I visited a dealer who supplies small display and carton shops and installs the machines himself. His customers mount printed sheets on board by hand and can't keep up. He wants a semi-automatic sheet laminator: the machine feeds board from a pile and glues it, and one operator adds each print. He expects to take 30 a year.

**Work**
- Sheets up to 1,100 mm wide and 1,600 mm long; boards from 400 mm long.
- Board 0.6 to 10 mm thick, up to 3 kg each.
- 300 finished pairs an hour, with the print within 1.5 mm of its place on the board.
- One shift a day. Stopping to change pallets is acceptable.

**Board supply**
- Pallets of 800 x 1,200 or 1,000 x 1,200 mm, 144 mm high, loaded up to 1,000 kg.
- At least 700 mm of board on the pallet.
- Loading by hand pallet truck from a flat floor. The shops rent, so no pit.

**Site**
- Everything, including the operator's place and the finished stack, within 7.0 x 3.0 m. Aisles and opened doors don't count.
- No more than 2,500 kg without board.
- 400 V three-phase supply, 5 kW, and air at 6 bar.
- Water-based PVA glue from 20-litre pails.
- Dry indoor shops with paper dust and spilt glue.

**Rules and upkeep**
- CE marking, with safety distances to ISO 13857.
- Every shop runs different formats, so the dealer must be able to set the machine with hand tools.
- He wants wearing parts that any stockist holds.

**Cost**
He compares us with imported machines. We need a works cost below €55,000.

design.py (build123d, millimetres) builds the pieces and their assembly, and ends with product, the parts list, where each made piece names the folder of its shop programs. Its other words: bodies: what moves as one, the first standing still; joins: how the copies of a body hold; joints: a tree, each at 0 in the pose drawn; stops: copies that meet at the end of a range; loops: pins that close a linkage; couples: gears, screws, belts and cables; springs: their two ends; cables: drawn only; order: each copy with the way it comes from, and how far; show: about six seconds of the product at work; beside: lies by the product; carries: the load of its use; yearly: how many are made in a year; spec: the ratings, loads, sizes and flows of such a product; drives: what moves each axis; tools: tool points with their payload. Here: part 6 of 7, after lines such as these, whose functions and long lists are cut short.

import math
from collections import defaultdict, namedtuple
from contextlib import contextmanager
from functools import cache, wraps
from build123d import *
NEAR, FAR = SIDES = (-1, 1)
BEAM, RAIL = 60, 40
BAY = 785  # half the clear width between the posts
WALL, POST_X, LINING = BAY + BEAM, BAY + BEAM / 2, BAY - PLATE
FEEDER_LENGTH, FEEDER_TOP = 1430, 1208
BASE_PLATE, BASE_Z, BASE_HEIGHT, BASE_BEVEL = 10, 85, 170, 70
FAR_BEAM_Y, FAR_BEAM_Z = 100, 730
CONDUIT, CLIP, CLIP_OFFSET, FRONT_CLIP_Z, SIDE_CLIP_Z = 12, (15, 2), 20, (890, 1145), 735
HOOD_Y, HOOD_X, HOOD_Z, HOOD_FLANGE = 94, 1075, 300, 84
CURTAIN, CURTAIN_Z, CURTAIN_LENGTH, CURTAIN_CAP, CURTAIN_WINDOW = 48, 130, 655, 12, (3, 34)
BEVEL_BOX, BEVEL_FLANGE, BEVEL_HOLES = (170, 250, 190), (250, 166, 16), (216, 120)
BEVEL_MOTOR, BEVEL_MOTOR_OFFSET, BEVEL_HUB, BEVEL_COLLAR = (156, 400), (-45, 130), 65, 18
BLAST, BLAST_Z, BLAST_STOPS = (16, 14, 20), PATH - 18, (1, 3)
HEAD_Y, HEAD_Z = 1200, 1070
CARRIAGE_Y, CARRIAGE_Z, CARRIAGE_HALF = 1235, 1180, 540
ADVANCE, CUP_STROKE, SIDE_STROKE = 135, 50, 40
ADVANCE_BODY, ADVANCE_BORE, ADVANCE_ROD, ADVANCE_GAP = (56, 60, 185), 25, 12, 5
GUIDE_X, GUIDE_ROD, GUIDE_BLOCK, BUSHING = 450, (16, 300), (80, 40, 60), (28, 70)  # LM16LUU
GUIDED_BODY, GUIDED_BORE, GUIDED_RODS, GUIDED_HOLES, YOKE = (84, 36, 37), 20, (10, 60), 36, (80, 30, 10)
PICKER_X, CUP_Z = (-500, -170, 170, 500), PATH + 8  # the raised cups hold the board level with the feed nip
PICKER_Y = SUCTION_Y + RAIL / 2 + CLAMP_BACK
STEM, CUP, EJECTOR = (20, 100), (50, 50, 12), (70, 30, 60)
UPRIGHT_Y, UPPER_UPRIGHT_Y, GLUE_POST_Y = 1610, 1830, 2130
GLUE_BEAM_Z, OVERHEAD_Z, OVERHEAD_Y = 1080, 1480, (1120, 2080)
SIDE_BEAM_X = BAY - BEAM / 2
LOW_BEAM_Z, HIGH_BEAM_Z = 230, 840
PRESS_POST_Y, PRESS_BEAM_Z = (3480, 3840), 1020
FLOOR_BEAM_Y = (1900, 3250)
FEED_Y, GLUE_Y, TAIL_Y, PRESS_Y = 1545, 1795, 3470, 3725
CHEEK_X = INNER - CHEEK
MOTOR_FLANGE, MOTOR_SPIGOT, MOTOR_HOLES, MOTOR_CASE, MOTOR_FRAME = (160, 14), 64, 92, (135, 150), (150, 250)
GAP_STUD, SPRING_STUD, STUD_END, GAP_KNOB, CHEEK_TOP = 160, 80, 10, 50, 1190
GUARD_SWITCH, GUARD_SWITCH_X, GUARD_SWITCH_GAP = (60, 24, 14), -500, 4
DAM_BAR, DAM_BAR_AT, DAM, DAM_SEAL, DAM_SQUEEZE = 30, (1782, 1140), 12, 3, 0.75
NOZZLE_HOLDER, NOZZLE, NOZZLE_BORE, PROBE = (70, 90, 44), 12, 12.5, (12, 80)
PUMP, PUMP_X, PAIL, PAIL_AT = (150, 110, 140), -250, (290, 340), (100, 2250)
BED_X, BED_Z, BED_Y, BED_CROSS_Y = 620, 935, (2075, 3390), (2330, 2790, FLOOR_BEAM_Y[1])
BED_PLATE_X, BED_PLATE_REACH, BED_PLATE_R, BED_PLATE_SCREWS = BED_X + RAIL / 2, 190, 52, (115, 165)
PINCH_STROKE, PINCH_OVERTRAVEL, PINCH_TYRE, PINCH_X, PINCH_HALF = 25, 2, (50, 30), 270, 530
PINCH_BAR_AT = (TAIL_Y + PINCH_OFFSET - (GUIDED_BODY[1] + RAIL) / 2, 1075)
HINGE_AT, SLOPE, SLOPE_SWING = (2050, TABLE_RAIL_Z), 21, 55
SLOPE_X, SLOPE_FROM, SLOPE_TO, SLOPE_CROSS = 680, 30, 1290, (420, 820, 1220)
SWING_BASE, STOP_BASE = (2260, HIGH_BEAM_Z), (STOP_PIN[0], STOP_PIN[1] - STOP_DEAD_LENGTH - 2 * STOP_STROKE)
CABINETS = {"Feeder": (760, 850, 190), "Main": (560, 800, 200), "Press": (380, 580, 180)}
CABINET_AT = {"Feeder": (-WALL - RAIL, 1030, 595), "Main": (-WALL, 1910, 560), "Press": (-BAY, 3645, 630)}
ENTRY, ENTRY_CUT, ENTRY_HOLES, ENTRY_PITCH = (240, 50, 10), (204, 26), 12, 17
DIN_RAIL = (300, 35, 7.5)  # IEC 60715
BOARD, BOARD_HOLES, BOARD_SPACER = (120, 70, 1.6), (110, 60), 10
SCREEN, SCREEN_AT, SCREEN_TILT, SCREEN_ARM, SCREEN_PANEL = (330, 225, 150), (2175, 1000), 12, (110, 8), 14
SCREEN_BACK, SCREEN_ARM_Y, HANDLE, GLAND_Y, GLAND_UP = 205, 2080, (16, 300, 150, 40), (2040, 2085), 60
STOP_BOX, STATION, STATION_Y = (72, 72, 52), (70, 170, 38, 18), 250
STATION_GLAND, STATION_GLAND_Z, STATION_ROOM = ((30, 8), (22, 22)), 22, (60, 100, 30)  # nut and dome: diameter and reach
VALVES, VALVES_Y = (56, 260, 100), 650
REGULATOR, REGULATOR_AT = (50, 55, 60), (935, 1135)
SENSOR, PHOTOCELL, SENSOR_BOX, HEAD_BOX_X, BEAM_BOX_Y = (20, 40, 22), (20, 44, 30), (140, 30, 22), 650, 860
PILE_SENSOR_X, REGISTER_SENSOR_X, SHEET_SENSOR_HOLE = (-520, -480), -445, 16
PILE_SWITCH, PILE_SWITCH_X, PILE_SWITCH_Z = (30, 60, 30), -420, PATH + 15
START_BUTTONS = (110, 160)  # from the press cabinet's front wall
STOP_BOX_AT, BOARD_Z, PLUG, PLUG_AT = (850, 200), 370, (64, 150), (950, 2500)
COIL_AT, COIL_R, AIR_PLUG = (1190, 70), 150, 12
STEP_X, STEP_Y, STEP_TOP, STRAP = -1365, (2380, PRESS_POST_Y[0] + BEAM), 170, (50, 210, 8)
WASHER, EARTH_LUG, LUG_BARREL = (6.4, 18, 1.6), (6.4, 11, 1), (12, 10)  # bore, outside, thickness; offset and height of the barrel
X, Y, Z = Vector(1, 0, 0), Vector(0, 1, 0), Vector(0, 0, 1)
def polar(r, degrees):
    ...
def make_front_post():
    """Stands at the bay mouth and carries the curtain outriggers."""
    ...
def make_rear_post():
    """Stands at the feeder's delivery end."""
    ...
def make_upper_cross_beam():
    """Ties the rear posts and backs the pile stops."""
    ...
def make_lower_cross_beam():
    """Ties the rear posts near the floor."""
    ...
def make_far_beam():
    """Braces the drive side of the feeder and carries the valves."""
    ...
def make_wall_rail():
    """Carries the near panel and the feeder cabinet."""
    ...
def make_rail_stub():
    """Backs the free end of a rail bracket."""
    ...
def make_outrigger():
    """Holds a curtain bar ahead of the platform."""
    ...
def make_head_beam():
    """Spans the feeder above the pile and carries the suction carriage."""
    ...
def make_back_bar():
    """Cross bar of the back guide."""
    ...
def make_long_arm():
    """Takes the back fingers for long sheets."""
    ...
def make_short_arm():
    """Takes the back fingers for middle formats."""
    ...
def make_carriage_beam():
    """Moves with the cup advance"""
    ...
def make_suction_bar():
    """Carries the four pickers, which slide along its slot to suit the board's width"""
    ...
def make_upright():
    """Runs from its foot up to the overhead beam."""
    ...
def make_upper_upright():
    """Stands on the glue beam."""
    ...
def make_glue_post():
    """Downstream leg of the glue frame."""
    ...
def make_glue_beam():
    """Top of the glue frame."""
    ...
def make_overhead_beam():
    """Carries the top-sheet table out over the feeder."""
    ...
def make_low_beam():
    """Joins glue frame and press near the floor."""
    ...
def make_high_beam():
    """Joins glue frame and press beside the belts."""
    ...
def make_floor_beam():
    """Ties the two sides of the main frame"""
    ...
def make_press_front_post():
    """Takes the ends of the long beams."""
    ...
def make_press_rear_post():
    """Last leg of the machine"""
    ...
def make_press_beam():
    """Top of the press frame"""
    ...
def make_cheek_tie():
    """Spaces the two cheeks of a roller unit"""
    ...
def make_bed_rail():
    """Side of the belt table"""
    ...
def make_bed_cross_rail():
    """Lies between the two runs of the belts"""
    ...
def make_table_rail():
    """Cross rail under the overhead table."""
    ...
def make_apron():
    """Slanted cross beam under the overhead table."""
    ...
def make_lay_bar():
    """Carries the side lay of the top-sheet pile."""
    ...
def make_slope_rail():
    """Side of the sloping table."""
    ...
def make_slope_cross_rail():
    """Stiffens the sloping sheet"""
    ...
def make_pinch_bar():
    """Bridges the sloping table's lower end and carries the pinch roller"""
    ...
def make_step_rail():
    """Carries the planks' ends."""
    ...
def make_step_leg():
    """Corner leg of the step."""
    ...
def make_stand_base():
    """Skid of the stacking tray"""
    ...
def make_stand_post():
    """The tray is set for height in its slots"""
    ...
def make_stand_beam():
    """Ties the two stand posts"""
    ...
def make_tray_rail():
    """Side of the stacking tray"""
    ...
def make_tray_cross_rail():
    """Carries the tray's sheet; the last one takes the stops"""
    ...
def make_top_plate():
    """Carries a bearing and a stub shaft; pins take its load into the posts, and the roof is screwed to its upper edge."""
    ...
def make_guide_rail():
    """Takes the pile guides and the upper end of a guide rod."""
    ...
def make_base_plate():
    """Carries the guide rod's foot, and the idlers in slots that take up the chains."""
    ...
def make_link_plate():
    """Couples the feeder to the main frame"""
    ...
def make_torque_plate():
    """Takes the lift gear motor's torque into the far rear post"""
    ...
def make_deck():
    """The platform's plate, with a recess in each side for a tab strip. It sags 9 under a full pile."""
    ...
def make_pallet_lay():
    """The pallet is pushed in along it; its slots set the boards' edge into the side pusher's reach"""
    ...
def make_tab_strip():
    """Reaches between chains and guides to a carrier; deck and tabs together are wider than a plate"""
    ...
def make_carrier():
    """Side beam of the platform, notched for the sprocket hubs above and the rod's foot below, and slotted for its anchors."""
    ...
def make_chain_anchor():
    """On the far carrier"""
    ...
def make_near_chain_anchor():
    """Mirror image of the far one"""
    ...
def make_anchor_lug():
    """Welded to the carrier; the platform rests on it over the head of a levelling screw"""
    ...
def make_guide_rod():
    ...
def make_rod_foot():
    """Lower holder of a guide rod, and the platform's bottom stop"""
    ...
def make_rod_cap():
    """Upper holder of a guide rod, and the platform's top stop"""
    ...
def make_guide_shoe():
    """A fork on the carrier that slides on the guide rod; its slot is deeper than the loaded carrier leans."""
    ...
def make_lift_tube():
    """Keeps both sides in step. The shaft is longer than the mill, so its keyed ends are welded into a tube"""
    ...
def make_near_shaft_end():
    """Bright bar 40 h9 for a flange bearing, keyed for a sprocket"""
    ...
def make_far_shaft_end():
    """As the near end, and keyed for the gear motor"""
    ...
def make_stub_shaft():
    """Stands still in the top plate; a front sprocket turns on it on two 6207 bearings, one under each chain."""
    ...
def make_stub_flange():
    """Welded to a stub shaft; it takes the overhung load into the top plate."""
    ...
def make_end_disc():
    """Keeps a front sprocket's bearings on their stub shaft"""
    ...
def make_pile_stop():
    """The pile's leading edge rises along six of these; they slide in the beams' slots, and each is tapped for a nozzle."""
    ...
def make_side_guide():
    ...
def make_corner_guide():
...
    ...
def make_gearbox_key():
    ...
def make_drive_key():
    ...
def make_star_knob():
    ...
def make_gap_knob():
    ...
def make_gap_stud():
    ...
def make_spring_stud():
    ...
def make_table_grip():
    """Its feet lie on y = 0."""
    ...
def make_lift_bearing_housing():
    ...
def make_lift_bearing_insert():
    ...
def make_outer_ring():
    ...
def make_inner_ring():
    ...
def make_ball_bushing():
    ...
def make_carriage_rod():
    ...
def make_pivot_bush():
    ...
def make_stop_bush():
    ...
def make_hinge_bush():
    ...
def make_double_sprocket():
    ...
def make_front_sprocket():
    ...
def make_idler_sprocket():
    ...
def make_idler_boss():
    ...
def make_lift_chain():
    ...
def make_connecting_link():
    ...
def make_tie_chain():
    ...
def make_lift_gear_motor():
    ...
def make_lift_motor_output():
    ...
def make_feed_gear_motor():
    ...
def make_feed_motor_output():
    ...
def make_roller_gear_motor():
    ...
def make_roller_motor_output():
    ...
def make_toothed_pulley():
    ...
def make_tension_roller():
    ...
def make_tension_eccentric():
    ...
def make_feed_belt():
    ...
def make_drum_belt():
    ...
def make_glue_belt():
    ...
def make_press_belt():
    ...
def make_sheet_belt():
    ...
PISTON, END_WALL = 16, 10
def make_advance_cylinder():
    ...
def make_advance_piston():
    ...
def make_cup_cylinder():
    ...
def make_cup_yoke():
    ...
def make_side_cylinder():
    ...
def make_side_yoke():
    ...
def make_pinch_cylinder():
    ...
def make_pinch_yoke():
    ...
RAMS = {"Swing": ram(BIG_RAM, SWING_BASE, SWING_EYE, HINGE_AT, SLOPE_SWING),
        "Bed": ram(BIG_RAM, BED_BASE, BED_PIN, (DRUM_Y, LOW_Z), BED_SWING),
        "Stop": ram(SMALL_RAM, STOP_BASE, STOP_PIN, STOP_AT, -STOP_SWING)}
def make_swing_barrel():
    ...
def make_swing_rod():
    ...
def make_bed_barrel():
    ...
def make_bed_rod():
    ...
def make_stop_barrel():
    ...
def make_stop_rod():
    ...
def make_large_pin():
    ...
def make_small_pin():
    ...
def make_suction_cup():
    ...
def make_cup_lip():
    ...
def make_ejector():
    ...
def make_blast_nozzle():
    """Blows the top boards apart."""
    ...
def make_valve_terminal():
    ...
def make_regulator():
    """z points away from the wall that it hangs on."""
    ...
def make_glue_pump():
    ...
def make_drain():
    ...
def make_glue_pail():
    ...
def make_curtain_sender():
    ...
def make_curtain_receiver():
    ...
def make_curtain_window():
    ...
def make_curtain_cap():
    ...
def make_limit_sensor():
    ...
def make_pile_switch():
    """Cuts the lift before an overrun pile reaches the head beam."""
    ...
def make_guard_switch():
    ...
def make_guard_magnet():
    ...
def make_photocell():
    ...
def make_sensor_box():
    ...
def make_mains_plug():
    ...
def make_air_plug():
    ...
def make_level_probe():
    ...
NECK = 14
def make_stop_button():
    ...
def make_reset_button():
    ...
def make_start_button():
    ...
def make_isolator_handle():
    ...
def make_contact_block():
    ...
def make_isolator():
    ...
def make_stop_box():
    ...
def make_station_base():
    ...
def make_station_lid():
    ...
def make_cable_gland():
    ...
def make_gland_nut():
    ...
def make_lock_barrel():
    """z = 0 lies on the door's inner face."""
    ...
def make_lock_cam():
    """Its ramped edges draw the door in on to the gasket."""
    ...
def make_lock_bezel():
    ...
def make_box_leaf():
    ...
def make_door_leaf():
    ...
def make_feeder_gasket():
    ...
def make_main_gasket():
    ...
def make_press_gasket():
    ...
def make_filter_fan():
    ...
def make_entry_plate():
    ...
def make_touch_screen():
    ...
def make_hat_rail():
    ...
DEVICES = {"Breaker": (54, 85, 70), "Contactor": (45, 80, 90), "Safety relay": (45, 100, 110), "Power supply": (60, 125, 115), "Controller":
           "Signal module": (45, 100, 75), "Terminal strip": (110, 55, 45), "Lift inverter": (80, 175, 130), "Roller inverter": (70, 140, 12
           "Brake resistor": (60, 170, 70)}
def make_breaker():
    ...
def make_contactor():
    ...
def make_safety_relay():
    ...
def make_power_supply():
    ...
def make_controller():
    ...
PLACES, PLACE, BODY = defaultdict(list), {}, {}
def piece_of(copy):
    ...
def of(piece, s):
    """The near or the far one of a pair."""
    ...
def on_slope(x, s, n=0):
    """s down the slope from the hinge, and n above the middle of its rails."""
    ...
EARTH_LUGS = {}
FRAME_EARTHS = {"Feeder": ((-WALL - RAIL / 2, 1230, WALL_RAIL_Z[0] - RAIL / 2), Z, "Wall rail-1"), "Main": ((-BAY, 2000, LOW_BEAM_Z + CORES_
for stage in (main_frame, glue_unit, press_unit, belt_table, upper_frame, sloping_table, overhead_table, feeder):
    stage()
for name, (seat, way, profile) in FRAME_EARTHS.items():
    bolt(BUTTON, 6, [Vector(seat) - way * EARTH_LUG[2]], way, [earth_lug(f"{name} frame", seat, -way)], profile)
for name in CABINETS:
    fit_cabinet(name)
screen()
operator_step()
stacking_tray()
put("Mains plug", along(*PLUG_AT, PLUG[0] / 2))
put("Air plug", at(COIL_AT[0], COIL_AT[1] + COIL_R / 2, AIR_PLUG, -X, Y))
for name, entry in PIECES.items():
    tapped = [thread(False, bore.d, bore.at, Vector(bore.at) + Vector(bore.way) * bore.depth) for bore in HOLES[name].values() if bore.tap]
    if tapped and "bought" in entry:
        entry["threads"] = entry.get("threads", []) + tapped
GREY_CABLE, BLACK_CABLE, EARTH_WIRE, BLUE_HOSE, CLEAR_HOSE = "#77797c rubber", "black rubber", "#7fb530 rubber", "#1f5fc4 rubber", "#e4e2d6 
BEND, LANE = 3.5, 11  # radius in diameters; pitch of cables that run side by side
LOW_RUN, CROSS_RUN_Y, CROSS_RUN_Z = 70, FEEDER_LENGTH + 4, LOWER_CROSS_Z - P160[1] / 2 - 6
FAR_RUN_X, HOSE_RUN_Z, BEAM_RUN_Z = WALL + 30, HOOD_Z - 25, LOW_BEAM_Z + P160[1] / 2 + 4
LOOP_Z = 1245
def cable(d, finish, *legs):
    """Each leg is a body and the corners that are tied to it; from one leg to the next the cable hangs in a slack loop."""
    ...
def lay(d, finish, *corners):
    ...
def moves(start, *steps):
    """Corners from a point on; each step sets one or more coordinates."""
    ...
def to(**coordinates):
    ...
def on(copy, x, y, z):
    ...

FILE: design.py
def terminal(copy, top, shift=0, depth=16):
    """A clamp on the upper or lower face of a device on a rail."""
    return on(copy, -shift, (1 if top else -1) * DEVICES[piece_of(copy)][1] / 2, depth)


def entry(unit, k):
    back, y, z = CABINET_AT[unit]
    return Vector(back - cabinet_depth(unit) / 2, y + (k - (ENTRY_HOLES - 1) / 2) * ENTRY_PITCH, z - CABINETS[unit][1] / 2)


def leaves(unit, k, clamp, z=LOW_RUN):
    """From a clamp down through one grommet of the entry plate, to the height z."""
    grommet = entry(unit, k)
    knee = clamp.Z - (140 if unit != "Main" else 125)
    return moves(clamp, to(z=clamp.Z - 20), to(x=grommet.X, y=grommet.Y, z=knee), to(z=z))


def strip_clamp(strip, k):
    return terminal(strip, False, (k - (ENTRY_HOLES - 1) / 2) * 9)


def feeder_cable(d, finish, k, *steps, clamp=None):
    start = leaves("Feeder", k, clamp or strip_clamp("Terminal strip-1", k))
    lay(d, finish, *start[:-1], *moves(start[-1], *steps))


def crossing(lane, x):
    """From under the feeder cabinet along the underside of the lower cross beam."""
    return to(y=CROSS_RUN_Y + lane * LANE - 60, x=-WALL - 80), to(y=CROSS_RUN_Y + lane * LANE, z=CROSS_RUN_Z), to(x=x)


def cabinet_wiring():
    lanes = defaultdict(int)

    def wire(unit, start, end, d=4):
        """From one clamp to another, round the end of the rails unless both are level; each is (copy, top, shift)."""
        lanes[unit] += 1
        a, b = (terminal(*clamp, depth=8 + lanes[unit] % 4 * 5) for clamp in (start, end))
        out = [clamp.Z + (32 if top else -32) for clamp, (_, top, _) in ((a, start), (b, end))]
        side = CABINET_AT[unit][1] + DIN_RAIL[0] / 2 + 8 + lanes[unit] * 4
        detour = (to(y=side), to(z=out[1])) * (abs(out[0] - out[1]) > 20)
        lay(d, BLACK_CABLE, *moves(a, to(z=out[0]), *detour, to(y=b.Y), to(z=b.Z)))

    for start, end in ((("Contactor-2", False, 0), ("Contactor-3", True, 0)), (("Contactor-3", False, 0), ("Breaker-1", True, -10)),
                       (("Contactor-3", False, 12), ("Breaker-2", True, 0)), (("Breaker-1", False, 0), ("Terminal strip-2", True, -30)),
                       (("Breaker-2", False, 0), ("Terminal strip-3", True, 30)), (("Breaker-3", False, 0), ("Power supply-1", False, 0)),
                       (("Power supply-1", True, 0), ("Controller-1", True, 0)), (("Power supply-1", True, 15), ("Safety relay-1", False, -10)),
                       (("Safety relay-1", True, -10), ("Contactor-2", False, 12)), (("Safety relay-1", True, 10), ("Contactor-3", False, -12)),
                       (("Safety relay-1", False, 10), ("Terminal strip-2", True, 30)), (("Signal module-2", True, 0), ("Terminal strip-3", True, -30)),
                       (("Signal module-3", True, 0), ("Terminal strip-2", True, 0)), (("Controller-1", True, 20), ("Terminal strip-3", True, 0))):
        wire("Main", start, end)
    for k, device in enumerate(("Lift inverter-1", "Roller inverter-1", "Roller inverter-2")):
        wire("Feeder", ("Terminal strip-1", True, 20 * k), (device, True, 0))
    wire("Feeder", ("Terminal strip-1", True, -20), ("Contactor-1", False, 0))
    wire("Feeder", ("Terminal strip-1", True, -40), ("Signal module-1", False, 12))
    wire("Feeder", ("Signal module-1", True, 0), ("Contactor-1", True, -12))
    wire("Feeder", ("Contactor-1", True, 12), ("Lift inverter-1", False, -20))
    wire("Feeder", ("Brake resistor-1", False, 0), ("Lift inverter-1", False, 0))
    wire("Press", ("Terminal strip-4", True, 0), ("Roller inverter-3", True, 0))
    board = on("Valve board-1", 0, 0, BOARD[2] + 6)
    clamp = terminal("Signal module-1", False, -10)
    lay(4, GREY_CABLE, *moves(clamp, to(z=board.Z + 90), to(x=board.X, y=board.Y, z=board.Z + 60), to(z=board.Z + 28)))
    for shift, device in ((-12, ("Contactor-2", True, 0)), (12, ("Breaker-3", True, 0))):
        clamp = terminal(*device)
        lay(4, BLACK_CABLE, *moves(on("Isolator-1", shift, shift + 14, -60), to(y=CABINET_AT["Main"][1] - DIN_RAIL[0] / 2 - 30), to(x=clamp.X, z=clamp.Z + 32), to(y=clamp.Y), to(z=clamp.Z)))
    for fan, strip in enumerate(("Terminal strip-1",) * 2 + ("Terminal strip-2",) * 2, 1):
        clamp = terminal(strip, True, -50, 10 + 3 * fan)
        lay(3, BLACK_CABLE, *moves(on(f"Filter fan-{fan}", 43, 0, -30), to(y=clamp.Y - (120 if fan < 3 else 60)), to(x=clamp.X, z=clamp.Z + 45), to(y=clamp.Y), to(z=clamp.Z)))
    clamp = terminal("Terminal strip-1", True, -45, 22)
    lay(4, BLACK_CABLE, *moves(on("Contact block-1", 0, 0, -45), to(y=clamp.Y - 140), to(x=clamp.X, z=clamp.Z + 60), to(y=clamp.Y), to(z=clamp.Z)))
    for k in range(1 + len(START_BUTTONS)):
        clamp = terminal("Terminal strip-4", True, 10 * k - 45, 22)
        lay(4, BLACK_CABLE, *moves(on(f"Contact block-{k + 2}", 0, 0, -45), to(z=clamp.Z + 100 + 8 * k), to(x=clamp.X, y=clamp.Y), to(z=clamp.Z)))


def lug_barrel(name):
    return on(EARTH_LUGS[name], LUG_BARREL[0], 0, LUG_BARREL[1])


def earthing():
    for unit, strip in (("Feeder", "Terminal strip-1"), ("Main", "Terminal strip-3"), ("Press", "Terminal strip-4")):
        box, door = lug_barrel(f"{unit} box"), lug_barrel(f"{unit} door")
        lay(4, EARTH_WIRE, *moves(terminal(strip, False, 52, 8), to(z=box.Z + 40), to(y=box.Y), to(x=box.X), to(z=box.Z)))
        cable(4, EARTH_WIRE, ("frame", *moves(box, to(z=box.Z + 12), to(x=box.X - 20, y=box.Y - 20, z=box.Z + 24), to(y=box.Y - 60))),
              (f"{unit.lower()} door", *moves(door, to(z=door.Z + 24), to(y=door.Y - 60))[::-1]))
        if unit in FRAME_EARTHS:
            start, end, way = lug_barrel(f"{unit} underside"), lug_barrel(f"{unit} frame"), FRAME_EARTHS[unit][1]
            lay(4, EARTH_WIRE, *moves(start, to(z=start.Z - 22), to(y=end.Y), to(x=end.X - 22 * way.X), to(z=end.Z), *[to(x=end.X)] * (way == X)))


def power_and_control():
    isolator = on("Isolator-1", 0, -32.5, -45)
    start = moves(isolator, to(z=isolator.Z - 25), to(y=isolator.Y + 40, z=isolator.Z - 90), to(z=400), to(x=entry("Main", 0).X, y=entry("Main", 0).Y, z=210), to(z=6))
    lay(12, BLACK_CABLE, *start, *moves(start[-1], to(x=PLUG_AT[0]), to(y=PLUG_AT[1] - 200), to(y=PLUG_AT[1] - 80, z=PLUG[0] / 2), to(y=PLUG_AT[1]))[1:])
    for k, (d, finish) in enumerate(((10, BLACK_CABLE), (9, GREY_CABLE))):
        low = LOW_RUN + 20 + k * LANE
        lay(d, finish, *leaves("Main", 2 + k, terminal("Terminal strip-2", False, 20 * k - 10), low), *leaves("Feeder", 10 + k, strip_clamp("Terminal strip-1", 10 + k), low)[::-1])
        start, end = leaves("Main", 8 + k, terminal("Terminal strip-3", False, 20 * k), low), leaves("Press", 4 + k, terminal("Terminal strip-4", False, 15 * k), LOW_BEAM_Z + k * LANE)
        lay(d, finish, *start[:-1], *moves(start[-1], to(y=STEP_Y[0] - 220), to(x=-BAY - 16, y=STEP_Y[0] - 60, z=end[-1].Z), to(y=PRESS_POST_Y[0] - 40), to(x=end[-1].X, y=end[-1].Y - 80)), *end[::-1])
    for k, gland in enumerate(("Cable gland-1", "Cable gland-2")):
        start = [on("Contact block-5", 5, 14, -45), on(gland, 0, 0, -58)] if k else [on(gland, 0, 0, 40 - SCREEN[2])]
        end = leaves("Main", 4 + k, terminal("Terminal strip-2", False, 30 + 15 * k), LOW_RUN - k * 14)
        y = UPRIGHT_Y + 130 + 16 * k
        lay(12, BLACK_CABLE, *start, *moves(on(gland, 0, 0, 75 + 20 * k), to(y=GLAND_Y[0] - 150, z=GLUE_BEAM_Z + 10 - 25 * k), to(x=-WALL - 50, y=y + 40, z=GLUE_BEAM_Z - 10 - 25 * k),
                                          to(y=y, z=GLUE_BEAM_Z - 90), to(x=-POST_X, z=GLUE_BEAM_Z - 110), to(z=end[-1].Z)), *end[::-1])
    box = on("Lift gear motor-1", BEVEL_MOTOR_OFFSET[0] - 95, BEVEL_FLANGE[1] / 2 - BEVEL_BOX[1] - 0.3 * BEVEL_MOTOR[1] - 40, BEVEL_MOTOR_OFFSET[1])
    feeder_cable(11, BLACK_CABLE, 4, *crossing(4, box.X), to(y=box.Y), to(z=box.Z), clamp=terminal("Lift inverter-1", False, 20, 100))
    for k, (motor, inverter) in enumerate((("Feed gear motor-1", "Roller inverter-1"), ("Roller gear motor-1", "Roller inverter-2"))):
        box = on(motor, 25, -MOTOR_FRAME[0] / 2 - 35, MOTOR_FLANGE[1] + MOTOR_CASE[1] + 0.3 * MOTOR_FRAME[1] + 20 * k)
        feeder_cable(9, BLACK_CABLE, 5 + 4 * k, *crossing(5 + k, box.X), to(y=box.Y), to(z=box.Z), clamp=terminal(inverter, False, 0, 100))
    box = on("Roller gear motor-2", -25, -MOTOR_FRAME[0] / 2 - 35, MOTOR_FLANGE[1] + MOTOR_CASE[1] + 0.3 * MOTOR_FRAME[1])
    start = leaves("Press", 1, terminal("Roller inverter-3", False, 0, 60), BEAM_RUN_Z - 60)
    lay(9, BLACK_CABLE, *start[:-1], *moves(start[-1], to(y=box.Y), to(x=box.X), to(z=box.Z)))
    start, cell = leaves("Press", 7, terminal("Terminal strip-4", False, 30), BEAM_RUN_Z - 30), on("Photocell-1", 0, PHOTOCELL[1] / 2, PHOTOCELL[2] / 2)
    lay(4, BLACK_CABLE, *start[:-1], *moves(start[-1], to(x=4 - CHEEK_X), to(y=PRESS_POST_Y[0] + 20), to(z=cell.Z), to(y=cell.Y), to(x=cell.X)))


def onward(points, *steps):
    return *points[:-1], *moves(points[-1], *steps)


def under_slope(lane, fixed):
    """Two legs: on up from the low beam to the hinge, and from there down under the sloping table's cross rails."""
    x, n = 7 * lane - SLOPE_X + 32, -RAIL / 2 - 4
    rising = onward(fixed, to(z=HINGE_AT[1] - 100 - 7 * lane), to(x=x), to(y=fixed[-1].Y + 30))
    return ("frame", *rising), ("table swing", on_slope(x, 160, n), on_slope(x, SLOPE_CROSS[-1] + 45, n))


def main_signals():
    def from_main(k, lane):
        """Out of the main cabinet and up on to the near low beam."""
        start = leaves("Main", k, terminal("Terminal strip-3", False, 8 * k - 80, 26), LOW_RUN + 56)
        return onward(start, to(x=-BAY - 24), to(z=BEAM_RUN_Z + 5 * lane), to(x=7 - BAY))

    fixed, swung = under_slope(2, onward(from_main(11, 0), to(y=HINGE_AT[0] - 14)))
    face = SLOPE_CROSS[-1] + (RAIL + PHOTOCELL[2]) / 2
    cable(4, BLACK_CABLE, fixed, (*swung, on_slope(swung[-1].X + 20, face, 5), on_slope(REGISTER_SENSOR_X - PHOTOCELL[1] / 2, face, 5)))
    switch = on("Guard switch-1", -GUARD_SWITCH[0] / 2, 0, GUARD_SWITCH[2] / 2)
    lay(4, BLACK_CABLE, *onward(from_main(6, 1), to(y=switch.Y), to(z=CHEEK_TOP + 8), to(x=9 - CHEEK_X), to(z=switch.Z), to(x=switch.X)))
    for k, lane, name in ((10, 2, "Swing"), (7, 3, "Bed")):
        (bore, _, pin, _), base = RAMS[name][:2]
        reed = on(f"{name} barrel-1", 0, -bore / 2 - 3, 2 * pin + END_WALL + 3 * PISTON)
        y = base[0] - (bore / 2 + 80) * (name == "Bed")
        fixed = onward(from_main(k, lane), to(y=y), to(x=reed.X + 12), to(z=max(reed.Z - 200, BEAM_RUN_Z + 60)))
        cable(4, BLACK_CABLE, ("frame", *fixed), (f"{name.lower()} cylinder 1", reed - Y * 12, reed))


def socket_of(box, k):
    return on(f"Sensor box-{box}", (k - 2.5) * 17, 0, SENSOR_BOX[2])


def signals():
    station, near = on("Station base-1", 0, -STATION_ROOM[1] / 3, STATION_GLAND_Z), -WALL - BASE_PLATE - 14
    side, front = (on(f"Conduit clip-{k}", CLIP_OFFSET, 0, CLIP_RISE) for k in (1, 2))
    feeder_cable(CONDUIT, BLACK_CABLE, 0, to(x=near, y=CABINET_AT["Feeder"][1] - 200, z=BASE_Z + 12), to(y=230), to(y=120, z=110), to(y=20, z=150), to(x=near - 6, y=25, z=245), to(y=125, z=245),
                 to(x=near - 20, y=120, z=150), to(y=10, z=170), to(x=-WALL - 14, y=side.Y, z=360), to(x=side.X, z=side.Z - 60), to(z=side.Z + 25), to(y=front.Y, z=front.Z - 80), to(x=front.X, z=front.Z - 25),
                 to(z=station.Z + 15), to(x=station.X, y=70, z=station.Z), to(y=station.Y))
    button = on("Stop button-1", 0, 0, -NECK)
    lay(4, BLACK_CABLE, *moves(station, to(y=button.Y), to(z=button.Z)))
    curtain = on("Curtain sender-1", -CURTAIN / 2, 0, 30)
    feeder_cable(6, BLACK_CABLE, 1, to(x=near + 6, y=CABINET_AT["Feeder"][1] - 180, z=BASE_Z + 5), to(y=160), to(y=0, z=curtain.Z), to(y=curtain.Y), to(x=curtain.X))
    curtain = on("Curtain receiver-1", CURTAIN / 2, 0, 30)
    feeder_cable(6, BLACK_CABLE, 2, *crossing(0, FAR_RUN_X), to(y=200), to(y=0, z=curtain.Z), to(y=curtain.Y), to(x=curtain.X))
    box = on("Stop box-1", 20, -STOP_BOX[1] / 2, 12 - STOP_BOX[2])
    feeder_cable(8, BLACK_CABLE, 3, *crossing(1, FAR_RUN_X + LANE), to(y=40), to(x=WALL + 8, z=HOOD_Z + 120), to(z=FEEDER_TOP - 150), to(x=box.X, z=box.Z), to(y=box.Y))
    valves = on("Valve terminal-1", 0, VALVES[1] / 2, -VALVES[2] / 2)
    board = on("Valve board-1", 0, -BOARD[1] / 2 + 7, BOARD[2] + 6)
    feeder_cable(8, GREY_CABLE, 6, *crossing(2, FAR_RUN_X + 2 * LANE), to(y=valves.Y + 60), to(x=valves.X, z=valves.Z), to(y=valves.Y), clamp=board)
    box = on("Sensor box-2", -SENSOR_BOX[0] / 2, 0, SENSOR_BOX[2] / 2)
    feeder_cable(7, GREY_CABLE, 7, *crossing(3, box.X + 10), to(y=box.Y - 50, z=HOSE_RUN_Z - 30), to(z=box.Z - 100), to(x=box.X, z=box.Z), to(y=box.Y))
    box = on("Sensor box-1", SENSOR_BOX[0] / 2, 0, SENSOR_BOX[2] / 2)
    feeder_cable(7, GREY_CABLE, 8, *crossing(5, FAR_RUN_X), to(z=FEEDER_TOP - 30), to(x=LINING - 15), to(y=box.Y, z=box.Z), to(x=box.X))
    for k in range(4):
        sensor, plug = on(f"Limit sensor-{k + 1}", 0, SENSOR[1] / 2 * (-1 if k < 2 else 1), SENSOR[2] / 2), socket_of(2, k)
        way = (to(z=FAR_BEAM_Z + 85), to(x=FAR_RUN_X + 5 * k), to(y=plug.Y), to(x=plug.X + 25)) if k < 2 else (to(z=HOSE_RUN_Z + 14), to(x=plug.X + 25), to(y=plug.Y))
        lay(4, BLACK_CABLE, *moves(sensor, *way, to(z=plug.Z), to(x=plug.X)))
    for k in range(len(PILE_SENSOR_X)):
        cell, plug = on(f"Photocell-{k + 3}", 0, PHOTOCELL[1] / 2, 8 + 5 * k), socket_of(1, k)
        lay(4, BLACK_CABLE, *moves(cell, to(z=HEAD_Z + 70 - 5 * k), to(x=plug.X), to(z=plug.Z + 30), to(y=plug.Y), to(z=plug.Z)))
    plug = socket_of(1, 2)
    lay(4, BLACK_CABLE, *moves(on("Advance cylinder-1", 20, ADVANCE_BODY[1] / 2 * -1, 100), to(z=plug.Z + 50), to(x=plug.X), to(y=plug.Y), to(z=plug.Z)))
    plug = socket_of(1, 4)
    lay(4, BLACK_CABLE, *moves(on("Pile switch-1", 0, PILE_SWITCH[1] / 2, 20), to(z=HEAD_Z + 60), to(x=plug.X), to(z=plug.Z + 30), to(y=plug.Y), to(z=plug.Z)))
    plug = socket_of(1, 5)
    lay(4, BLACK_CABLE, *moves(on("Level probe-1", 0, 0, PROBE[1]), to(z=plug.Z + 30), to(x=HEAD_BOX_X), to(y=FEEDER_LENGTH), to(x=plug.X, y=plug.Y + 60), to(y=plug.Y), to(z=plug.Z)))
    plug, reed = socket_of(1, 3), on("Cup cylinder-1", 35, 0, -GUIDED_BODY[2] - CUP_STROKE)
    cable(4, BLACK_CABLE, ("frame", *moves(plug, to(z=LOOP_Z), to(x=plug.X - 50, y=plug.Y - 30))), ("cup advance", *over_carriage(reed)))


def over_carriage(port):
    """The moving end of a loop that bows out over the head beam, down to a port."""
    return moves(port, to(z=LOOP_Z), to(x=port.X + 50, y=port.Y - 30))[::-1]


def hoses():
    ports = iter(range(20))

    def from_valve(*steps):
        """Down from the next port and along the foot of the hood; each step is shifted by the place in the bundle."""
        row, column = divmod(next(ports), 4)
        port = on("Valve terminal-1", (column - 1.5) * 7, (1.5 - row) * 24, -VALVES[2])
        lane = {"x": 7 * column, "y": 7 * row, "z": 7 * row}
        return moves(port, to(z=HOSE_RUN_Z - 7 * row), *({axis: value + lane[axis] for axis, value in change.items()} for change in steps))

    def to_carriage():
        return from_valve(to(y=FEEDER_LENGTH + 12), to(z=FEEDER_TOP - 12), to(x=CARRIAGE_HALF + 60), to(y=HEAD_Y + 10))

    def to_beam(s, y):
        """Along the top of the far or the near low beam, as far as y."""
        over = (to(y=FLOOR_BEAM_Y[0] + 40), to(x=-SIDE_BEAM_X)) * (s == NEAR)
        return from_valve(to(y=UPRIGHT_Y), to(y=UPRIGHT_Y + 120, z=BEAM_RUN_Z), to(x=SIDE_BEAM_X - 20), *over, to(y=y))

    for along_body in (END_WALL + 5, END_WALL + ADVANCE + 5):
        port = on("Advance cylinder-1", 0, -ADVANCE_BODY[1] / 2, along_body)
        lay(6, BLACK_CABLE, *onward(to_carriage(), to(x=GUIDE_X, z=port.Z + 26), to(x=port.X + 60), to(x=port.X, y=port.Y), to(z=port.Z)))
    top = -GUIDED_BODY[2] - CUP_STROKE
    for k in range(2):
        near, far = (on(of("Cup cylinder", s), 24 * k - 12, 0, top) for s in SIDES)
        cable(6, BLACK_CABLE, ("frame", *onward(to_carriage(), to(x=CARRIAGE_HALF, y=HEAD_Y - 30, z=LOOP_Z))), ("cup advance", *over_carriage(near)))
        cable(6, BLACK_CABLE, ("cup advance", *moves(near + Y * 10, to(z=near.Z + 24), to(x=far.X), to(z=far.Z))))
    inlets = [on(f"Ejector-{k + 1}", -EJECTOR[0] / 2, 0, EJECTOR[2] + 8) for k in range(len(PICKER_X))]
    cable(8, BLACK_CABLE, ("frame", *onward(to_carriage(), to(x=CARRIAGE_HALF, y=HEAD_Y - 20, z=LOOP_Z + 20))), ("cup lift", *moves(inlets[0], to(z=LOOP_Z + 40), to(x=inlets[0].X + 50, y=PICKER_Y - 30))[::-1]))
    for first, second in zip(inlets, inlets[1:]):
        cable(6, BLACK_CABLE, ("cup lift", *moves(first + X * 20 - Z * 8, to(z=first.Z + 24), to(x=second.X), to(z=second.Z))))
    inlet = on("Glue pump-1", 0, -BEAM / 2, PUMP[2] - 8)
    lay(6, BLACK_CABLE, *onward(to_beam(FAR, FLOOR_BEAM_Y[0] - 85), to(x=inlet.X), to(z=inlet.Z), to(y=inlet.Y)))
    for name, copy, s, way in (("Swing", 2, FAR, 1), ("Swing", 1, NEAR, 1), ("Bed", 1, FAR, -1), ("Stop", 1, NEAR, 1)):
        (bore, _, pin, _), base, _, _, travel = RAMS[name]
        for height in (2 * pin + END_WALL, 2 * pin + END_WALL + PISTON + abs(travel)):
            port = on(f"{name} barrel-{copy}", 0, way * (bore / 2 + 3), height)
            y = base[0] + way * (bore / 2 + 60)
            fixed = onward(to_beam(s, min(y, PRESS_POST_Y[0] - 130)), to(x=port.X), *[to(y=y)] * (name == "Stop"), to(z=max(port.Z - 150, BEAM_RUN_Z + 40)))
            cable(6, BLACK_CABLE, ("frame", *fixed), (f"{name.lower()} cylinder {copy}", port + Y * way * 12, port))
    for k in range(2):
        port = on("Side cylinder-1", 20 * k - 10, 0, -GUIDED_BODY[2] - SIDE_STROKE)
        x, under = 8 * k - BED_X, BED_Z - RAIL / 2 - 4
        cable(6, BLACK_CABLE, ("frame", *onward(to_beam(NEAR, SWING_BASE[0] + 60), to(x=x), to(z=under - 150), to(y=SWING_BASE[0]))),
              ("belt table swing", *moves((x, BED_Y[0] + 60, under), to(y=TAIL_Y - BED_PLATE_REACH - 30 + 8 * k), to(x=port.X - 32 + 8 * k), to(y=port.Y), to(z=port.Z), to(x=port.X))))
    for k in range(2):
        near, far = (on(of("Pinch cylinder", s), 24 * k - 12, -5, -GUIDED_BODY[2] - PINCH_STROKE) for s in SIDES)
        fixed, swung = under_slope(k, onward(to_beam(NEAR, HINGE_AT[0] - 24), to(x=8 * k - BAY + 7)))
        cable(6, BLACK_CABLE, fixed, (*swung, *moves((swung[-1].X, PINCH_BAR_AT[0] - 30 - 7 * k, near.Z + 30), to(x=near.X), to(y=near.Y), to(z=near.Z))))
        cable(6, BLACK_CABLE, ("table swing", *moves(near - Y * 10, to(z=near.Z + 24 + 7 * k), to(x=far.X), to(z=far.Z))))
    near, far = ([on(f"Blast nozzle-{k}", s * BLAST[0] / 2, 0, BLAST[2] / 2) for s in SIDES] for k in (1, 2))
    lay(6, BLACK_CABLE, *onward(from_valve(to(y=FEEDER_LENGTH + 12)), to(z=BLAST_Z), to(x=BAY, y=far[1].Y), to(x=far[1].X)))
    lay(6, BLACK_CABLE, far[0], near[1])


def air_and_glue():
    inlet, outlet = (on("Regulator-1", s * REGULATOR[0] / 2, 0, REGULATOR[2] / 2) for s in (1, -1))
    coil = [(COIL_AT[0] + u, COIL_AT[1] + v, 6 + k / 2) for k in range(42) for u, v in [polar(COIL_R - k, 240 + 20 * k)]]
    lay(12, BLUE_HOSE, *moves(inlet, to(x=inlet.X + 55), to(x=inlet.X + 15, y=30, z=inlet.Z - 350), to(x=inlet.X, z=570), to(x=inlet.X + 80, z=270), to(z=6)), *coil,
        on("Air plug-1", -35, -10, -100), on("Air plug-1", 0, 0, -45), on("Air plug-1", 0, 0, 0))
    valves = on("Valve terminal-1", 0, -VALVES[1] / 2, -VALVES[2] / 2)
    lay(12, BLACK_CABLE, *moves(outlet, to(x=outlet.X - 44), to(z=HOSE_RUN_Z), to(x=valves.X, y=valves.Y - 60), to(z=valves.Z), to(y=valves.Y)))
    suction, delivery = (on("Glue pump-1", s * PUMP[0] / 2, 0, PUMP[2] / 2) for s in (1, -1))
    lay(12, CLEAR_HOSE, *moves((*PAIL_AT, PAIL[1]), to(z=PAIL[1] + 110), to(y=suction.Y, z=suction.Z), to(x=suction.X)))
    nozzle = on("Nozzle holder-1", -NOZZLE_HOLDER[0] / 4, -DAM_BAR, -NOZZLE_HOLDER[2] / 2)
    lay(NOZZLE, CLEAR_HOSE, *moves(delivery, to(x=NOZZLE / 2 + 3 - BAY), to(z=nozzle.Z + 100), to(y=nozzle.Y), to(x=nozzle.X), to(z=nozzle.Z)))
    lay(20, CLEAR_HOSE, *moves(on("Drain-1", 0, 0, -36), to(z=PAIL[1] + 220), to(x=PAIL_AT[0] - 70, y=PAIL_AT[1], z=PAIL[1] + 140), to(z=PAIL[1])))


for stage in (cabinet_wiring, earthing, power_and_control, signals, main_signals, hoses, air_and_glue):
    stage()


if __name__ == "__main__":
    assembly = Compound(children=[
        *[place * make_front_post() for place in PLACES["Front post"]],  # Front post
        *[place * make_rear_post() for place in PLACES["Rear post"]],  # Rear post
        *[place * make_upper_cross_beam() for place in PLACES["Upper cross beam"]],  # Upper cross beam
        *[place * make_lower_cross_beam() for place in PLACES["Lower cross beam"]],  # Lower cross beam
        *[place * make_far_beam() for place in PLACES["Far beam"]],  # Far beam
        *[place * make_wall_rail() for place in PLACES["Wall rail"]],  # Wall rail
        *[place * make_rail_stub() for place in PLACES["Rail stub"]],  # Rail stub
        *[place * make_outrigger() for place in PLACES["Outrigger"]],  # Outrigger
        *[place * make_head_beam() for place in PLACES["Head beam"]],  # Head beam
        *[place * make_back_bar() for place in PLACES["Back bar"]],  # Back bar
        *[place * make_long_arm() for place in PLACES["Long arm"]],  # Long arm
        *[place * make_short_arm() for place in PLACES["Short arm"]],  # Short arm
        *[place * make_carriage_beam() for place in PLACES["Carriage beam"]],  # Carriage beam
        *[place * make_suction_bar() for place in PLACES["Suction bar"]],  # Suction bar
        *[place * make_upright() for place in PLACES["Upright"]],  # Upright
        *[place * make_upper_upright() for place in PLACES["Upper upright"]],  # Upper upright
        *[place * make_glue_post() for place in PLACES["Glue post"]],  # Glue post
        *[place * make_glue_beam() for place in PLACES["Glue beam"]],  # Glue beam
        *[place * make_overhead_beam() for place in PLACES["Overhead beam"]],  # Overhead beam
        *[place * make_low_beam() for place in PLACES["Low beam"]],  # Low beam
        *[place * make_high_beam() for place in PLACES["High beam"]],  # High beam
        *[place * make_floor_beam() for place in PLACES["Floor beam"]],  # Floor beam
        *[place * make_press_front_post() for place in PLACES["Press front post"]],  # Press front post
        *[place * make_press_rear_post() for place in PLACES["Press rear post"]],  # Press rear post
        *[place * make_press_beam() for place in PLACES["Press beam"]],  # Press beam
        *[place * make_cheek_tie() for place in PLACES["Cheek tie"]],  # Cheek tie
        *[place * make_bed_rail() for place in PLACES["Bed rail"]],  # Bed rail
        *[place * make_bed_cross_rail() for place in PLACES["Bed cross rail"]],  # Bed cross rail
        *[place * make_table_rail() for place in PLACES["Table rail"]],  # Table rail
        *[place * make_apron() for place in PLACES["Apron"]],  # Apron
        *[place * make_lay_bar() for place in PLACES["Lay bar"]],  # Lay bar
        *[place * make_slope_rail() for place in PLACES["Slope rail"]],  # Slope rail
        *[place * make_slope_cross_rail() for place in PLACES["Slope cross rail"]],  # Slope cross rail
        *[place * make_pinch_bar() for place in PLACES["Pinch bar"]],  # Pinch bar
        *[place * make_step_rail() for place in PLACES["Step rail"]],  # Step rail
        *[place * make_step_leg() for place in PLACES["Step leg"]],  # Step leg
        *[place * make_stand_base() for place in PLACES["Stand base"]],  # Stand base
        *[place * make_stand_post() for place in PLACES["Stand post"]],  # Stand post
        *[place * make_stand_beam() for place in PLACES["Stand beam"]],  # Stand beam
        *[place * make_tray_rail() for place in PLACES["Tray rail"]],  # Tray rail
        *[place * make_tray_cross_rail() for place in PLACES["Tray cross rail"]],  # Tray cross rail
        *[place * make_top_plate() for place in PLACES["Top plate"]],  # Top plate
        *[place * make_guide_rail() for place in PLACES["Guide rail"]],  # Guide rail
        *[place * make_base_plate() for place in PLACES["Base plate"]],  # Base plate
        *[place * make_link_plate() for place in PLACES["Link plate"]],  # Link plate
        *[place * make_torque_plate() for place in PLACES["Torque plate"]],  # Torque plate
        *[place * make_deck() for place in PLACES["Deck"]],  # Deck
        *[place * make_pallet_lay() for place in PLACES["Pallet lay"]],  # Pallet lay
        *[place * make_tab_strip() for place in PLACES["Tab strip"]],  # Tab strip
        *[place * make_carrier() for place in PLACES["Carrier"]],  # Carrier
        *[place * make_chain_anchor() for place in PLACES["Chain anchor"]],  # Chain anchor
        *[place * make_near_chain_anchor() for place in PLACES["Near chain anchor"]],  # Near chain anchor
        *[place * make_anchor_lug() for place in PLACES["Anchor lug"]],  # Anchor lug
        *[place * make_guide_rod() for place in PLACES["Guide rod"]],  # Guide rod
        *[place * make_rod_foot() for place in PLACES["Rod foot"]],  # Rod foot
        *[place * make_rod_cap() for place in PLACES["Rod cap"]],  # Rod cap
        *[place * make_guide_shoe() for place in PLACES["Guide shoe"]],  # Guide shoe
        *[place * make_lift_tube() for place in PLACES["Lift tube"]],  # Lift tube
        *[place * make_near_shaft_end() for place in PLACES["Near shaft end"]],  # Near shaft end
        *[place * make_far_shaft_end() for place in PLACES["Far shaft end"]],  # Far shaft end
        *[place * make_stub_shaft() for place in PLACES["Stub shaft"]],  # Stub shaft
        *[place * make_stub_flange() for place in PLACES["Stub flange"]],  # Stub flange
        *[place * make_end_disc() for place in PLACES["End disc"]],  # End disc
        *[place * make_pile_stop() for place in PLACES["Pile stop"]],  # Pile stop
        *[place * make_side_guide() for place in PLACES["Side guide"]],  # Side guide
        *[place * make_corner_guide() for place in PLACES["Corner guide"]],  # Corner guide
        *[place * make_back_rod() for place in PLACES["Back rod"]],  # Back rod
        *[place * make_back_rod_holder() for place in PLACES["Back rod holder"]],  # Back rod holder
        *[place * make_back_slide() for place in PLACES["Back slide"]],  # Back slide
        *[place * make_back_strap() for place in PLACES["Back strap"]],  # Back strap
        *[place * make_back_finger() for place in PLACES["Back finger"]],  # Back finger
        *[place * make_back_foot() for place in PLACES["Back foot"]],  # Back foot
        *[place * make_upper_bracket() for place in PLACES["Upper bracket"]],  # Upper bracket
        *[place * make_lower_bracket() for place in PLACES["Lower bracket"]],  # Lower bracket
        *[place * make_wall_panel() for place in PLACES["Wall panel"]],  # Wall panel
        *[place * make_fascia() for place in PLACES["Fascia"]],  # Fascia
        *[place * make_near_roof() for place in PLACES["Near roof"]],  # Near roof
        *[place * make_far_roof() for place in PLACES["Far roof"]],  # Far roof
        *[place * make_drive_hood() for place in PLACES["Drive hood"]],  # Drive hood
        *[place * make_curtain_strip() for place in PLACES["Curtain strip"]],  # Curtain strip
        *[place * make_bumper() for place in PLACES["Bumper"]],  # Bumper
        *[place * make_threshold() for place in PLACES["Threshold"]],  # Threshold
        *[place * make_bushing_block() for place in PLACES["Bushing block"]],  # Bushing block
        *[place * make_bushing_plate() for place in PLACES["Bushing plate"]],  # Bushing plate
        *[place * make_stem_clamp() for place in PLACES["Stem clamp"]],  # Stem clamp
        *[place * make_picker_stem() for place in PLACES["Picker stem"]],  # Picker stem

        *[place * make_glue_roller_tube() for place in PLACES["Glue roller tube"]],  # Glue roller tube
        *[place * make_roller_core() for place in PLACES["Roller core"]],  # Roller core
        *[place * make_drum_core() for place in PLACES["Drum core"]],  # Drum core
        *[place * make_roller_cover() for place in PLACES["Roller cover"]],  # Roller cover
        *[place * make_idle_journal() for place in PLACES["Idle journal"]],  # Idle journal
        *[place * make_drive_journal() for place in PLACES["Drive journal"]],  # Drive journal
        *[place * make_tail_journal() for place in PLACES["Tail journal"]],  # Tail journal
        *[place * make_belt_pulley() for place in PLACES["Belt pulley"]],  # Belt pulley
        *[place * make_near_glue_cheek() for place in PLACES["Near glue cheek"]],  # Near glue cheek
        *[place * make_far_glue_cheek() for place in PLACES["Far glue cheek"]],  # Far glue cheek
        *[place * make_near_press_cheek() for place in PLACES["Near press cheek"]],  # Near press cheek
        *[place * make_far_press_cheek() for place in PLACES["Far press cheek"]],  # Far press cheek
        *[place * make_cheek_spacer() for place in PLACES["Cheek spacer"]],  # Cheek spacer
        *[place * make_bearing_block() for place in PLACES["Bearing block"]],  # Bearing block
        *[place * make_gap_bracket() for place in PLACES["Gap bracket"]],  # Gap bracket
        *[place * make_nip_spring() for place in PLACES["Nip spring"]],  # Nip spring
        *[place * make_eccentric() for place in PLACES["Eccentric"]],  # Eccentric
        *[place * make_glue_gear() for place in PLACES["Glue gear"]],  # Glue gear
        *[place * make_dam_bar() for place in PLACES["Dam bar"]],  # Dam bar
        *[place * make_glue_dam() for place in PLACES["Glue dam"]],  # Glue dam
        *[place * make_dam_seal() for place in PLACES["Dam seal"]],  # Dam seal
        *[place * make_nozzle_holder() for place in PLACES["Nozzle holder"]],  # Nozzle holder
        *[place * make_drip_tray() for place in PLACES["Drip tray"]],  # Drip tray
        *[place * make_board_guide() for place in PLACES["Board guide"]],  # Board guide
        *[place * make_press_bridge() for place in PLACES["Press bridge"]],  # Press bridge
        *[place * make_nip_guard() for place in PLACES["Nip guard"]],  # Nip guard
        *[place * make_glue_cover() for place in PLACES["Glue cover"]],  # Glue cover
        *[place * make_press_cover() for place in PLACES["Press cover"]],  # Press cover
        *[place * make_near_belt_case() for place in PLACES["Near belt case"]],  # Near belt case
        *[place * make_far_belt_case() for place in PLACES["Far belt case"]],  # Far belt case
        *[place * make_near_belt_lid() for place in PLACES["Near belt lid"]],  # Near belt lid
        *[place * make_far_belt_lid() for place in PLACES["Far belt lid"]],  # Far belt lid
        *[place * make_press_guard() for place in PLACES["Press guard"]],  # Press guard
        *[place * make_pivot_plate() for place in PLACES["Pivot plate"]],  # Pivot plate
        *[place * make_near_tail_plate() for place in PLACES["Near tail plate"]],  # Near tail plate
        *[place * make_far_tail_plate() for place in PLACES["Far tail plate"]],  # Far tail plate
        *[place * make_bed_sheet() for place in PLACES["Bed sheet"]],  # Bed sheet
        *[place * make_side_pusher() for place in PLACES["Side pusher"]],  # Side pusher
        *[place * make_stop_shaft() for place in PLACES["Stop shaft"]],  # Stop shaft
        *[place * make_stop_finger() for place in PLACES["Stop finger"]],  # Stop finger
        *[place * make_stop_lever() for place in PLACES["Stop lever"]],  # Stop lever
        *[place * make_shaft_collar() for place in PLACES["Shaft collar"]],  # Shaft collar
        *[place * make_stop_lug() for place in PLACES["Stop lug"]],  # Stop lug
        *[place * make_swing_lug() for place in PLACES["Swing lug"]],  # Swing lug
        *[place * make_bed_lug() for place in PLACES["Bed lug"]],  # Bed lug
        *[place * make_end_cap() for place in PLACES["End cap"]],  # End cap
        *[place * make_table_sheet() for place in PLACES["Table sheet"]],  # Table sheet
        *[place * make_apron_hanger() for place in PLACES["Apron hanger"]],  # Apron hanger
        *[place * make_lay_plate() for place in PLACES["Lay plate"]],  # Lay plate
        *[place * make_lay_stop() for place in PLACES["Lay stop"]],  # Lay stop
        *[place * make_lay_strip() for place in PLACES["Lay strip"]],  # Lay strip
        *[place * make_hinge_shaft() for place in PLACES["Hinge shaft"]],  # Hinge shaft
        *[place * make_hinge_spacer() for place in PLACES["Hinge spacer"]],  # Hinge spacer
        *[place * make_swing_plate() for place in PLACES["Swing plate"]],  # Swing plate
        *[place * make_slope_sheet() for place in PLACES["Slope sheet"]],  # Slope sheet
        *[place * make_slope_lay() for place in PLACES["Slope lay"]],  # Slope lay
        *[place * make_pinch_arm() for place in PLACES["Pinch arm"]],  # Pinch arm
        *[place * make_pinch_block() for place in PLACES["Pinch block"]],  # Pinch block
        *[place * make_pinch_shaft() for place in PLACES["Pinch shaft"]],  # Pinch shaft
        *[place * make_pinch_tyre() for place in PLACES["Pinch tyre"]],  # Pinch tyre
        *[place * make_pinch_guard() for place in PLACES["Pinch guard"]],  # Pinch guard
        *[place * make_feeder_cabinet() for place in PLACES["Feeder cabinet"]],  # Feeder cabinet
        *[place * make_main_cabinet() for place in PLACES["Main cabinet"]],  # Main cabinet
        *[place * make_press_cabinet() for place in PLACES["Press cabinet"]],  # Press cabinet
        *[place * make_feeder_door() for place in PLACES["Feeder door"]],  # Feeder door
        *[place * make_main_door() for place in PLACES["Main door"]],  # Main door
        *[place * make_press_door() for place in PLACES["Press door"]],  # Press door
        *[place * make_feeder_mounting_plate() for place in PLACES["Feeder mounting plate"]],  # Feeder mounting plate
        *[place * make_main_mounting_plate() for place in PLACES["Main mounting plate"]],  # Main mounting plate
        *[place * make_press_mounting_plate() for place in PLACES["Press mounting plate"]],  # Press mounting plate
        *[place * make_valve_board() for place in PLACES["Valve board"]],  # Valve board
        *[place * make_screen_housing() for place in PLACES["Screen housing"]],  # Screen housing
        *[place * make_screen_arm() for place in PLACES["Screen arm"]],  # Screen arm
        *[place * make_screen_handle() for place in PLACES["Screen handle"]],  # Screen handle
        *[place * make_step_plank() for place in PLACES["Step plank"]],  # Step plank
        *[place * make_strap() for place in PLACES["Strap"]],  # Strap
        *[place * make_tray_sheet() for place in PLACES["Tray sheet"]],  # Tray sheet
        *[place * make_tray_gusset() for place in PLACES["Tray gusset"]],  # Tray gusset
        *[place * make_tray_stop() for place in PLACES["Tray stop"]],  # Tray stop
        *[place * make_foot_nut() for place in PLACES["Foot nut"]],  # Foot nut
        *[place * make_nut() for place in PLACES["Nut"]],  # Nut
        *[place * make_large_nut() for place in PLACES["Large nut"]],  # Large nut
        *[place * make_clinch_nut() for place in PLACES["Clinch nut"]],  # Clinch nut
        *[place * make_large_washer() for place in PLACES["Large washer"]],  # Large washer
        *[place * make_shear_pin() for place in PLACES["Shear pin"]],  # Shear pin
        *[place * make_earth_lug() for place in PLACES["Earth lug"]],  # Earth lug
        *[place * make_conduit_clip() for place in PLACES["Conduit clip"]],  # Conduit clip
        *[place * make_slot_nut() for place in PLACES["Slot nut"]],  # Slot nut
        *[place * make_small_slot_nut() for place in PLACES["Small slot nut"]],  # Small slot nut
        *[place * make_levelling_foot() for place in PLACES["Levelling foot"]],  # Levelling foot
        *[place * make_lift_key() for place in PLACES["Lift key"]],  # Lift key
        *[place * make_gearbox_key() for place in PLACES["Gearbox key"]],  # Gearbox key
        *[place * make_drive_key() for place in PLACES["Drive key"]],  # Drive key
        *[place * make_star_knob() for place in PLACES["Star knob"]],  # Star knob
        *[place * make_gap_knob() for place in PLACES["Gap knob"]],  # Gap knob
        *[place * make_gap_stud() for place in PLACES["Gap stud"]],  # Gap stud
        *[place * make_spring_stud() for place in PLACES["Spring stud"]],  # Spring stud
        *[place * make_table_grip() for place in PLACES["Table grip"]],  # Table grip
        *[place * make_lift_bearing_housing() for place in PLACES["Lift bearing housing"]],  # Lift bearing housing
        *[place * make_lift_bearing_insert() for place in PLACES["Lift bearing insert"]],  # Lift bearing insert
        *[place * make_outer_ring() for place in PLACES["Outer ring"]],  # Outer ring
        *[place * make_inner_ring() for place in PLACES["Inner ring"]],  # Inner ring
        *[place * make_ball_bushing() for place in PLACES["Ball bushing"]],  # Ball bushing
        *[place * make_carriage_rod() for place in PLACES["Carriage rod"]],  # Carriage rod
        *[place * make_pivot_bush() for place in PLACES["Pivot bush"]],  # Pivot bush
        *[place * make_stop_bush() for place in PLACES["Stop bush"]],  # Stop bush
        *[place * make_hinge_bush() for place in PLACES["Hinge bush"]],  # Hinge bush
        *[place * make_double_sprocket() for place in PLACES["Double sprocket"]],  # Double sprocket
        *[place * make_front_sprocket() for place in PLACES["Front sprocket"]],  # Front sprocket
        *[place * make_idler_sprocket() for place in PLACES["Idler sprocket"]],  # Idler sprocket
        *[place * make_idler_boss() for place in PLACES["Idler boss"]],  # Idler boss
        *[place * make_lift_chain() for place in PLACES["Lift chain"]],  # Lift chain
        *[place * make_connecting_link() for place in PLACES["Connecting link"]],  # Connecting link
        *[place * make_tie_chain() for place in PLACES["Tie chain"]],  # Tie chain
        *[place * make_lift_gear_motor() for place in PLACES["Lift gear motor"]],  # Lift gear motor
        *[place * make_lift_motor_output() for place in PLACES["Lift motor output"]],  # Lift motor output
        *[place * make_feed_gear_motor() for place in PLACES["Feed gear motor"]],  # Feed gear motor
        *[place * make_feed_motor_output() for place in PLACES["Feed motor output"]],  # Feed motor output
        *[place * make_roller_gear_motor() for place in PLACES["Roller gear motor"]],  # Roller gear motor
        *[place * make_roller_motor_output() for place in PLACES["Roller motor output"]],  # Roller motor output
        *[place * make_toothed_pulley() for place in PLACES["Toothed pulley"]],  # Toothed pulley
        *[place * make_tension_roller() for place in PLACES["Tension roller"]],  # Tension roller
        *[place * make_tension_eccentric() for place in PLACES["Tension eccentric"]],  # Tension eccentric
        *[place * make_feed_belt() for place in PLACES["Feed belt"]],  # Feed belt
        *[place * make_drum_belt() for place in PLACES["Drum belt"]],  # Drum belt
        *[place * make_glue_belt() for place in PLACES["Glue belt"]],  # Glue belt
        *[place * make_press_belt() for place in PLACES["Press belt"]],  # Press belt
        *[place * make_sheet_belt() for place in PLACES["Sheet belt"]],  # Sheet belt
        *[place * make_advance_cylinder() for place in PLACES["Advance cylinder"]],  # Advance cylinder
        *[place * make_advance_piston() for place in PLACES["Advance piston"]],  # Advance piston
        *[place * make_cup_cylinder() for place in PLACES["Cup cylinder"]],  # Cup cylinder
        *[place * make_cup_yoke() for place in PLACES["Cup yoke"]],  # Cup yoke
        *[place * make_side_cylinder() for place in PLACES["Side cylinder"]],  # Side cylinder
        *[place * make_side_yoke() for place in PLACES["Side yoke"]],  # Side yoke
        *[place * make_pinch_cylinder() for place in PLACES["Pinch cylinder"]],  # Pinch cylinder
        *[place * make_pinch_yoke() for place in PLACES["Pinch yoke"]],  # Pinch yoke
        *[place * make_swing_barrel() for place in PLACES["Swing barrel"]],  # Swing barrel
        *[place * make_swing_rod() for place in PLACES["Swing rod"]],  # Swing rod
        *[place * make_bed_barrel() for place in PLACES["Bed barrel"]],  # Bed barrel
        *[place * make_bed_rod() for place in PLACES["Bed rod"]],  # Bed rod
        *[place * make_stop_barrel() for place in PLACES["Stop barrel"]],  # Stop barrel
        *[place * make_stop_rod() for place in PLACES["Stop rod"]],  # Stop rod
        *[place * make_large_pin() for place in PLACES["Large pin"]],  # Large pin
        *[place * make_small_pin() for place in PLACES["Small pin"]],  # Small pin
        *[place * make_suction_cup() for place in PLACES["Suction cup"]],  # Suction cup
        *[place * make_cup_lip() for place in PLACES["Cup lip"]],  # Cup lip
        *[place * make_ejector() for place in PLACES["Ejector"]],  # Ejector
        *[place * make_blast_nozzle() for place in PLACES["Blast nozzle"]],  # Blast nozzle
        *[place * make_valve_terminal() for place in PLACES["Valve terminal"]],  # Valve terminal
        *[place * make_regulator() for place in PLACES["Regulator"]],  # Regulator
        *[place * make_glue_pump() for place in PLACES["Glue pump"]],  # Glue pump
        *[place * make_drain() for place in PLACES["Drain"]],  # Drain
        *[place * make_glue_pail() for place in PLACES["Glue pail"]],  # Glue pail
        *[place * make_curtain_sender() for place in PLACES["Curtain sender"]],  # Curtain sender
        *[place * make_curtain_receiver() for place in PLACES["Curtain receiver"]],  # Curtain receiver
        *[place * make_curtain_window() for place in PLACES["Curtain window"]],  # Curtain window
        *[place * make_curtain_cap() for place in PLACES["Curtain cap"]],  # Curtain cap
        *[place * make_limit_sensor() for place in PLACES["Limit sensor"]],  # Limit sensor
        *[place * make_pile_switch() for place in PLACES["Pile switch"]],  # Pile switch
        *[place * make_guard_switch() for place in PLACES["Guard switch"]],  # Guard switch
        *[place * make_guard_magnet() for place in PLACES["Guard magnet"]],  # Guard magnet
        *[place * make_photocell() for place in PLACES["Photocell"]],  # Photocell
        *[place * make_sensor_box() for place in PLACES["Sensor box"]],  # Sensor box
        *[place * make_mains_plug() for place in PLACES["Mains plug"]],  # Mains plug
        *[place * make_air_plug() for place in PLACES["Air plug"]],  # Air plug
        *[place * make_level_probe() for place in PLACES["Level probe"]],  # Level probe
        *[place * make_stop_button() for place in PLACES["Stop button"]],  # Stop button
        *[place * make_reset_button() for place in PLACES["Reset button"]],  # Reset button
        *[place * make_start_button() for place in PLACES["Start button"]],  # Start button
        *[place * make_isolator_handle() for place in PLACES["Isolator handle"]],  # Isolator handle
        *[place * make_contact_block() for place in PLACES["Contact block"]],  # Contact block
        *[place * make_isolator() for place in PLACES["Isolator"]],  # Isolator
        *[place * make_stop_box() for place in PLACES["Stop box"]],  # Stop box
        *[place * make_station_base() for place in PLACES["Station base"]],  # Station base
        *[place * make_station_lid() for place in PLACES["Station lid"]],  # Station lid
        *[place * make_cable_gland() for place in PLACES["Cable gland"]],  # Cable gland
        *[place * make_gland_nut() for place in PLACES["Gland nut"]],  # Gland nut
        *[place * make_lock_barrel() for place in PLACES["Lock barrel"]],  # Lock barrel
        *[place * make_lock_cam() for place in PLACES["Lock cam"]],  # Lock cam
        *[place * make_lock_bezel() for place in PLACES["Lock bezel"]],  # Lock bezel
        *[place * make_box_leaf() for place in PLACES["Box leaf"]],  # Box leaf
        *[place * make_door_leaf() for place in PLACES["Door leaf"]],  # Door leaf
        *[place * make_feeder_gasket() for place in PLACES["Feeder gasket"]],  # Feeder gasket
        *[place * make_main_gasket() for place in PLACES["Main gasket"]],  # Main gasket
        *[place * make_press_gasket() for place in PLACES["Press gasket"]],  # Press gasket
        *[place * make_filter_fan() for place in PLACES["Filter fan"]],  # Filter fan
        *[place * make_entry_plate() for place in PLACES["Entry plate"]],  # Entry plate
        *[place * make_touch_screen() for place in PLACES["Touch screen"]],  # Touch screen
        *[place * make_hat_rail() for place in PLACES["Hat rail"]],  # Hat rail
        *[place * make_breaker() for place in PLACES["Breaker"]],  # Breaker
        *[place * make_contactor() for place in PLACES["Contactor"]],  # Contactor
        *[place * make_safety_relay() for place in PLACES["Safety relay"]],  # Safety relay
        *[place * make_power_supply() for place in PLACES["Power supply"]],  # Power supply
        *[place * make_controller() for place in PLACES["Controller"]],  # Controller
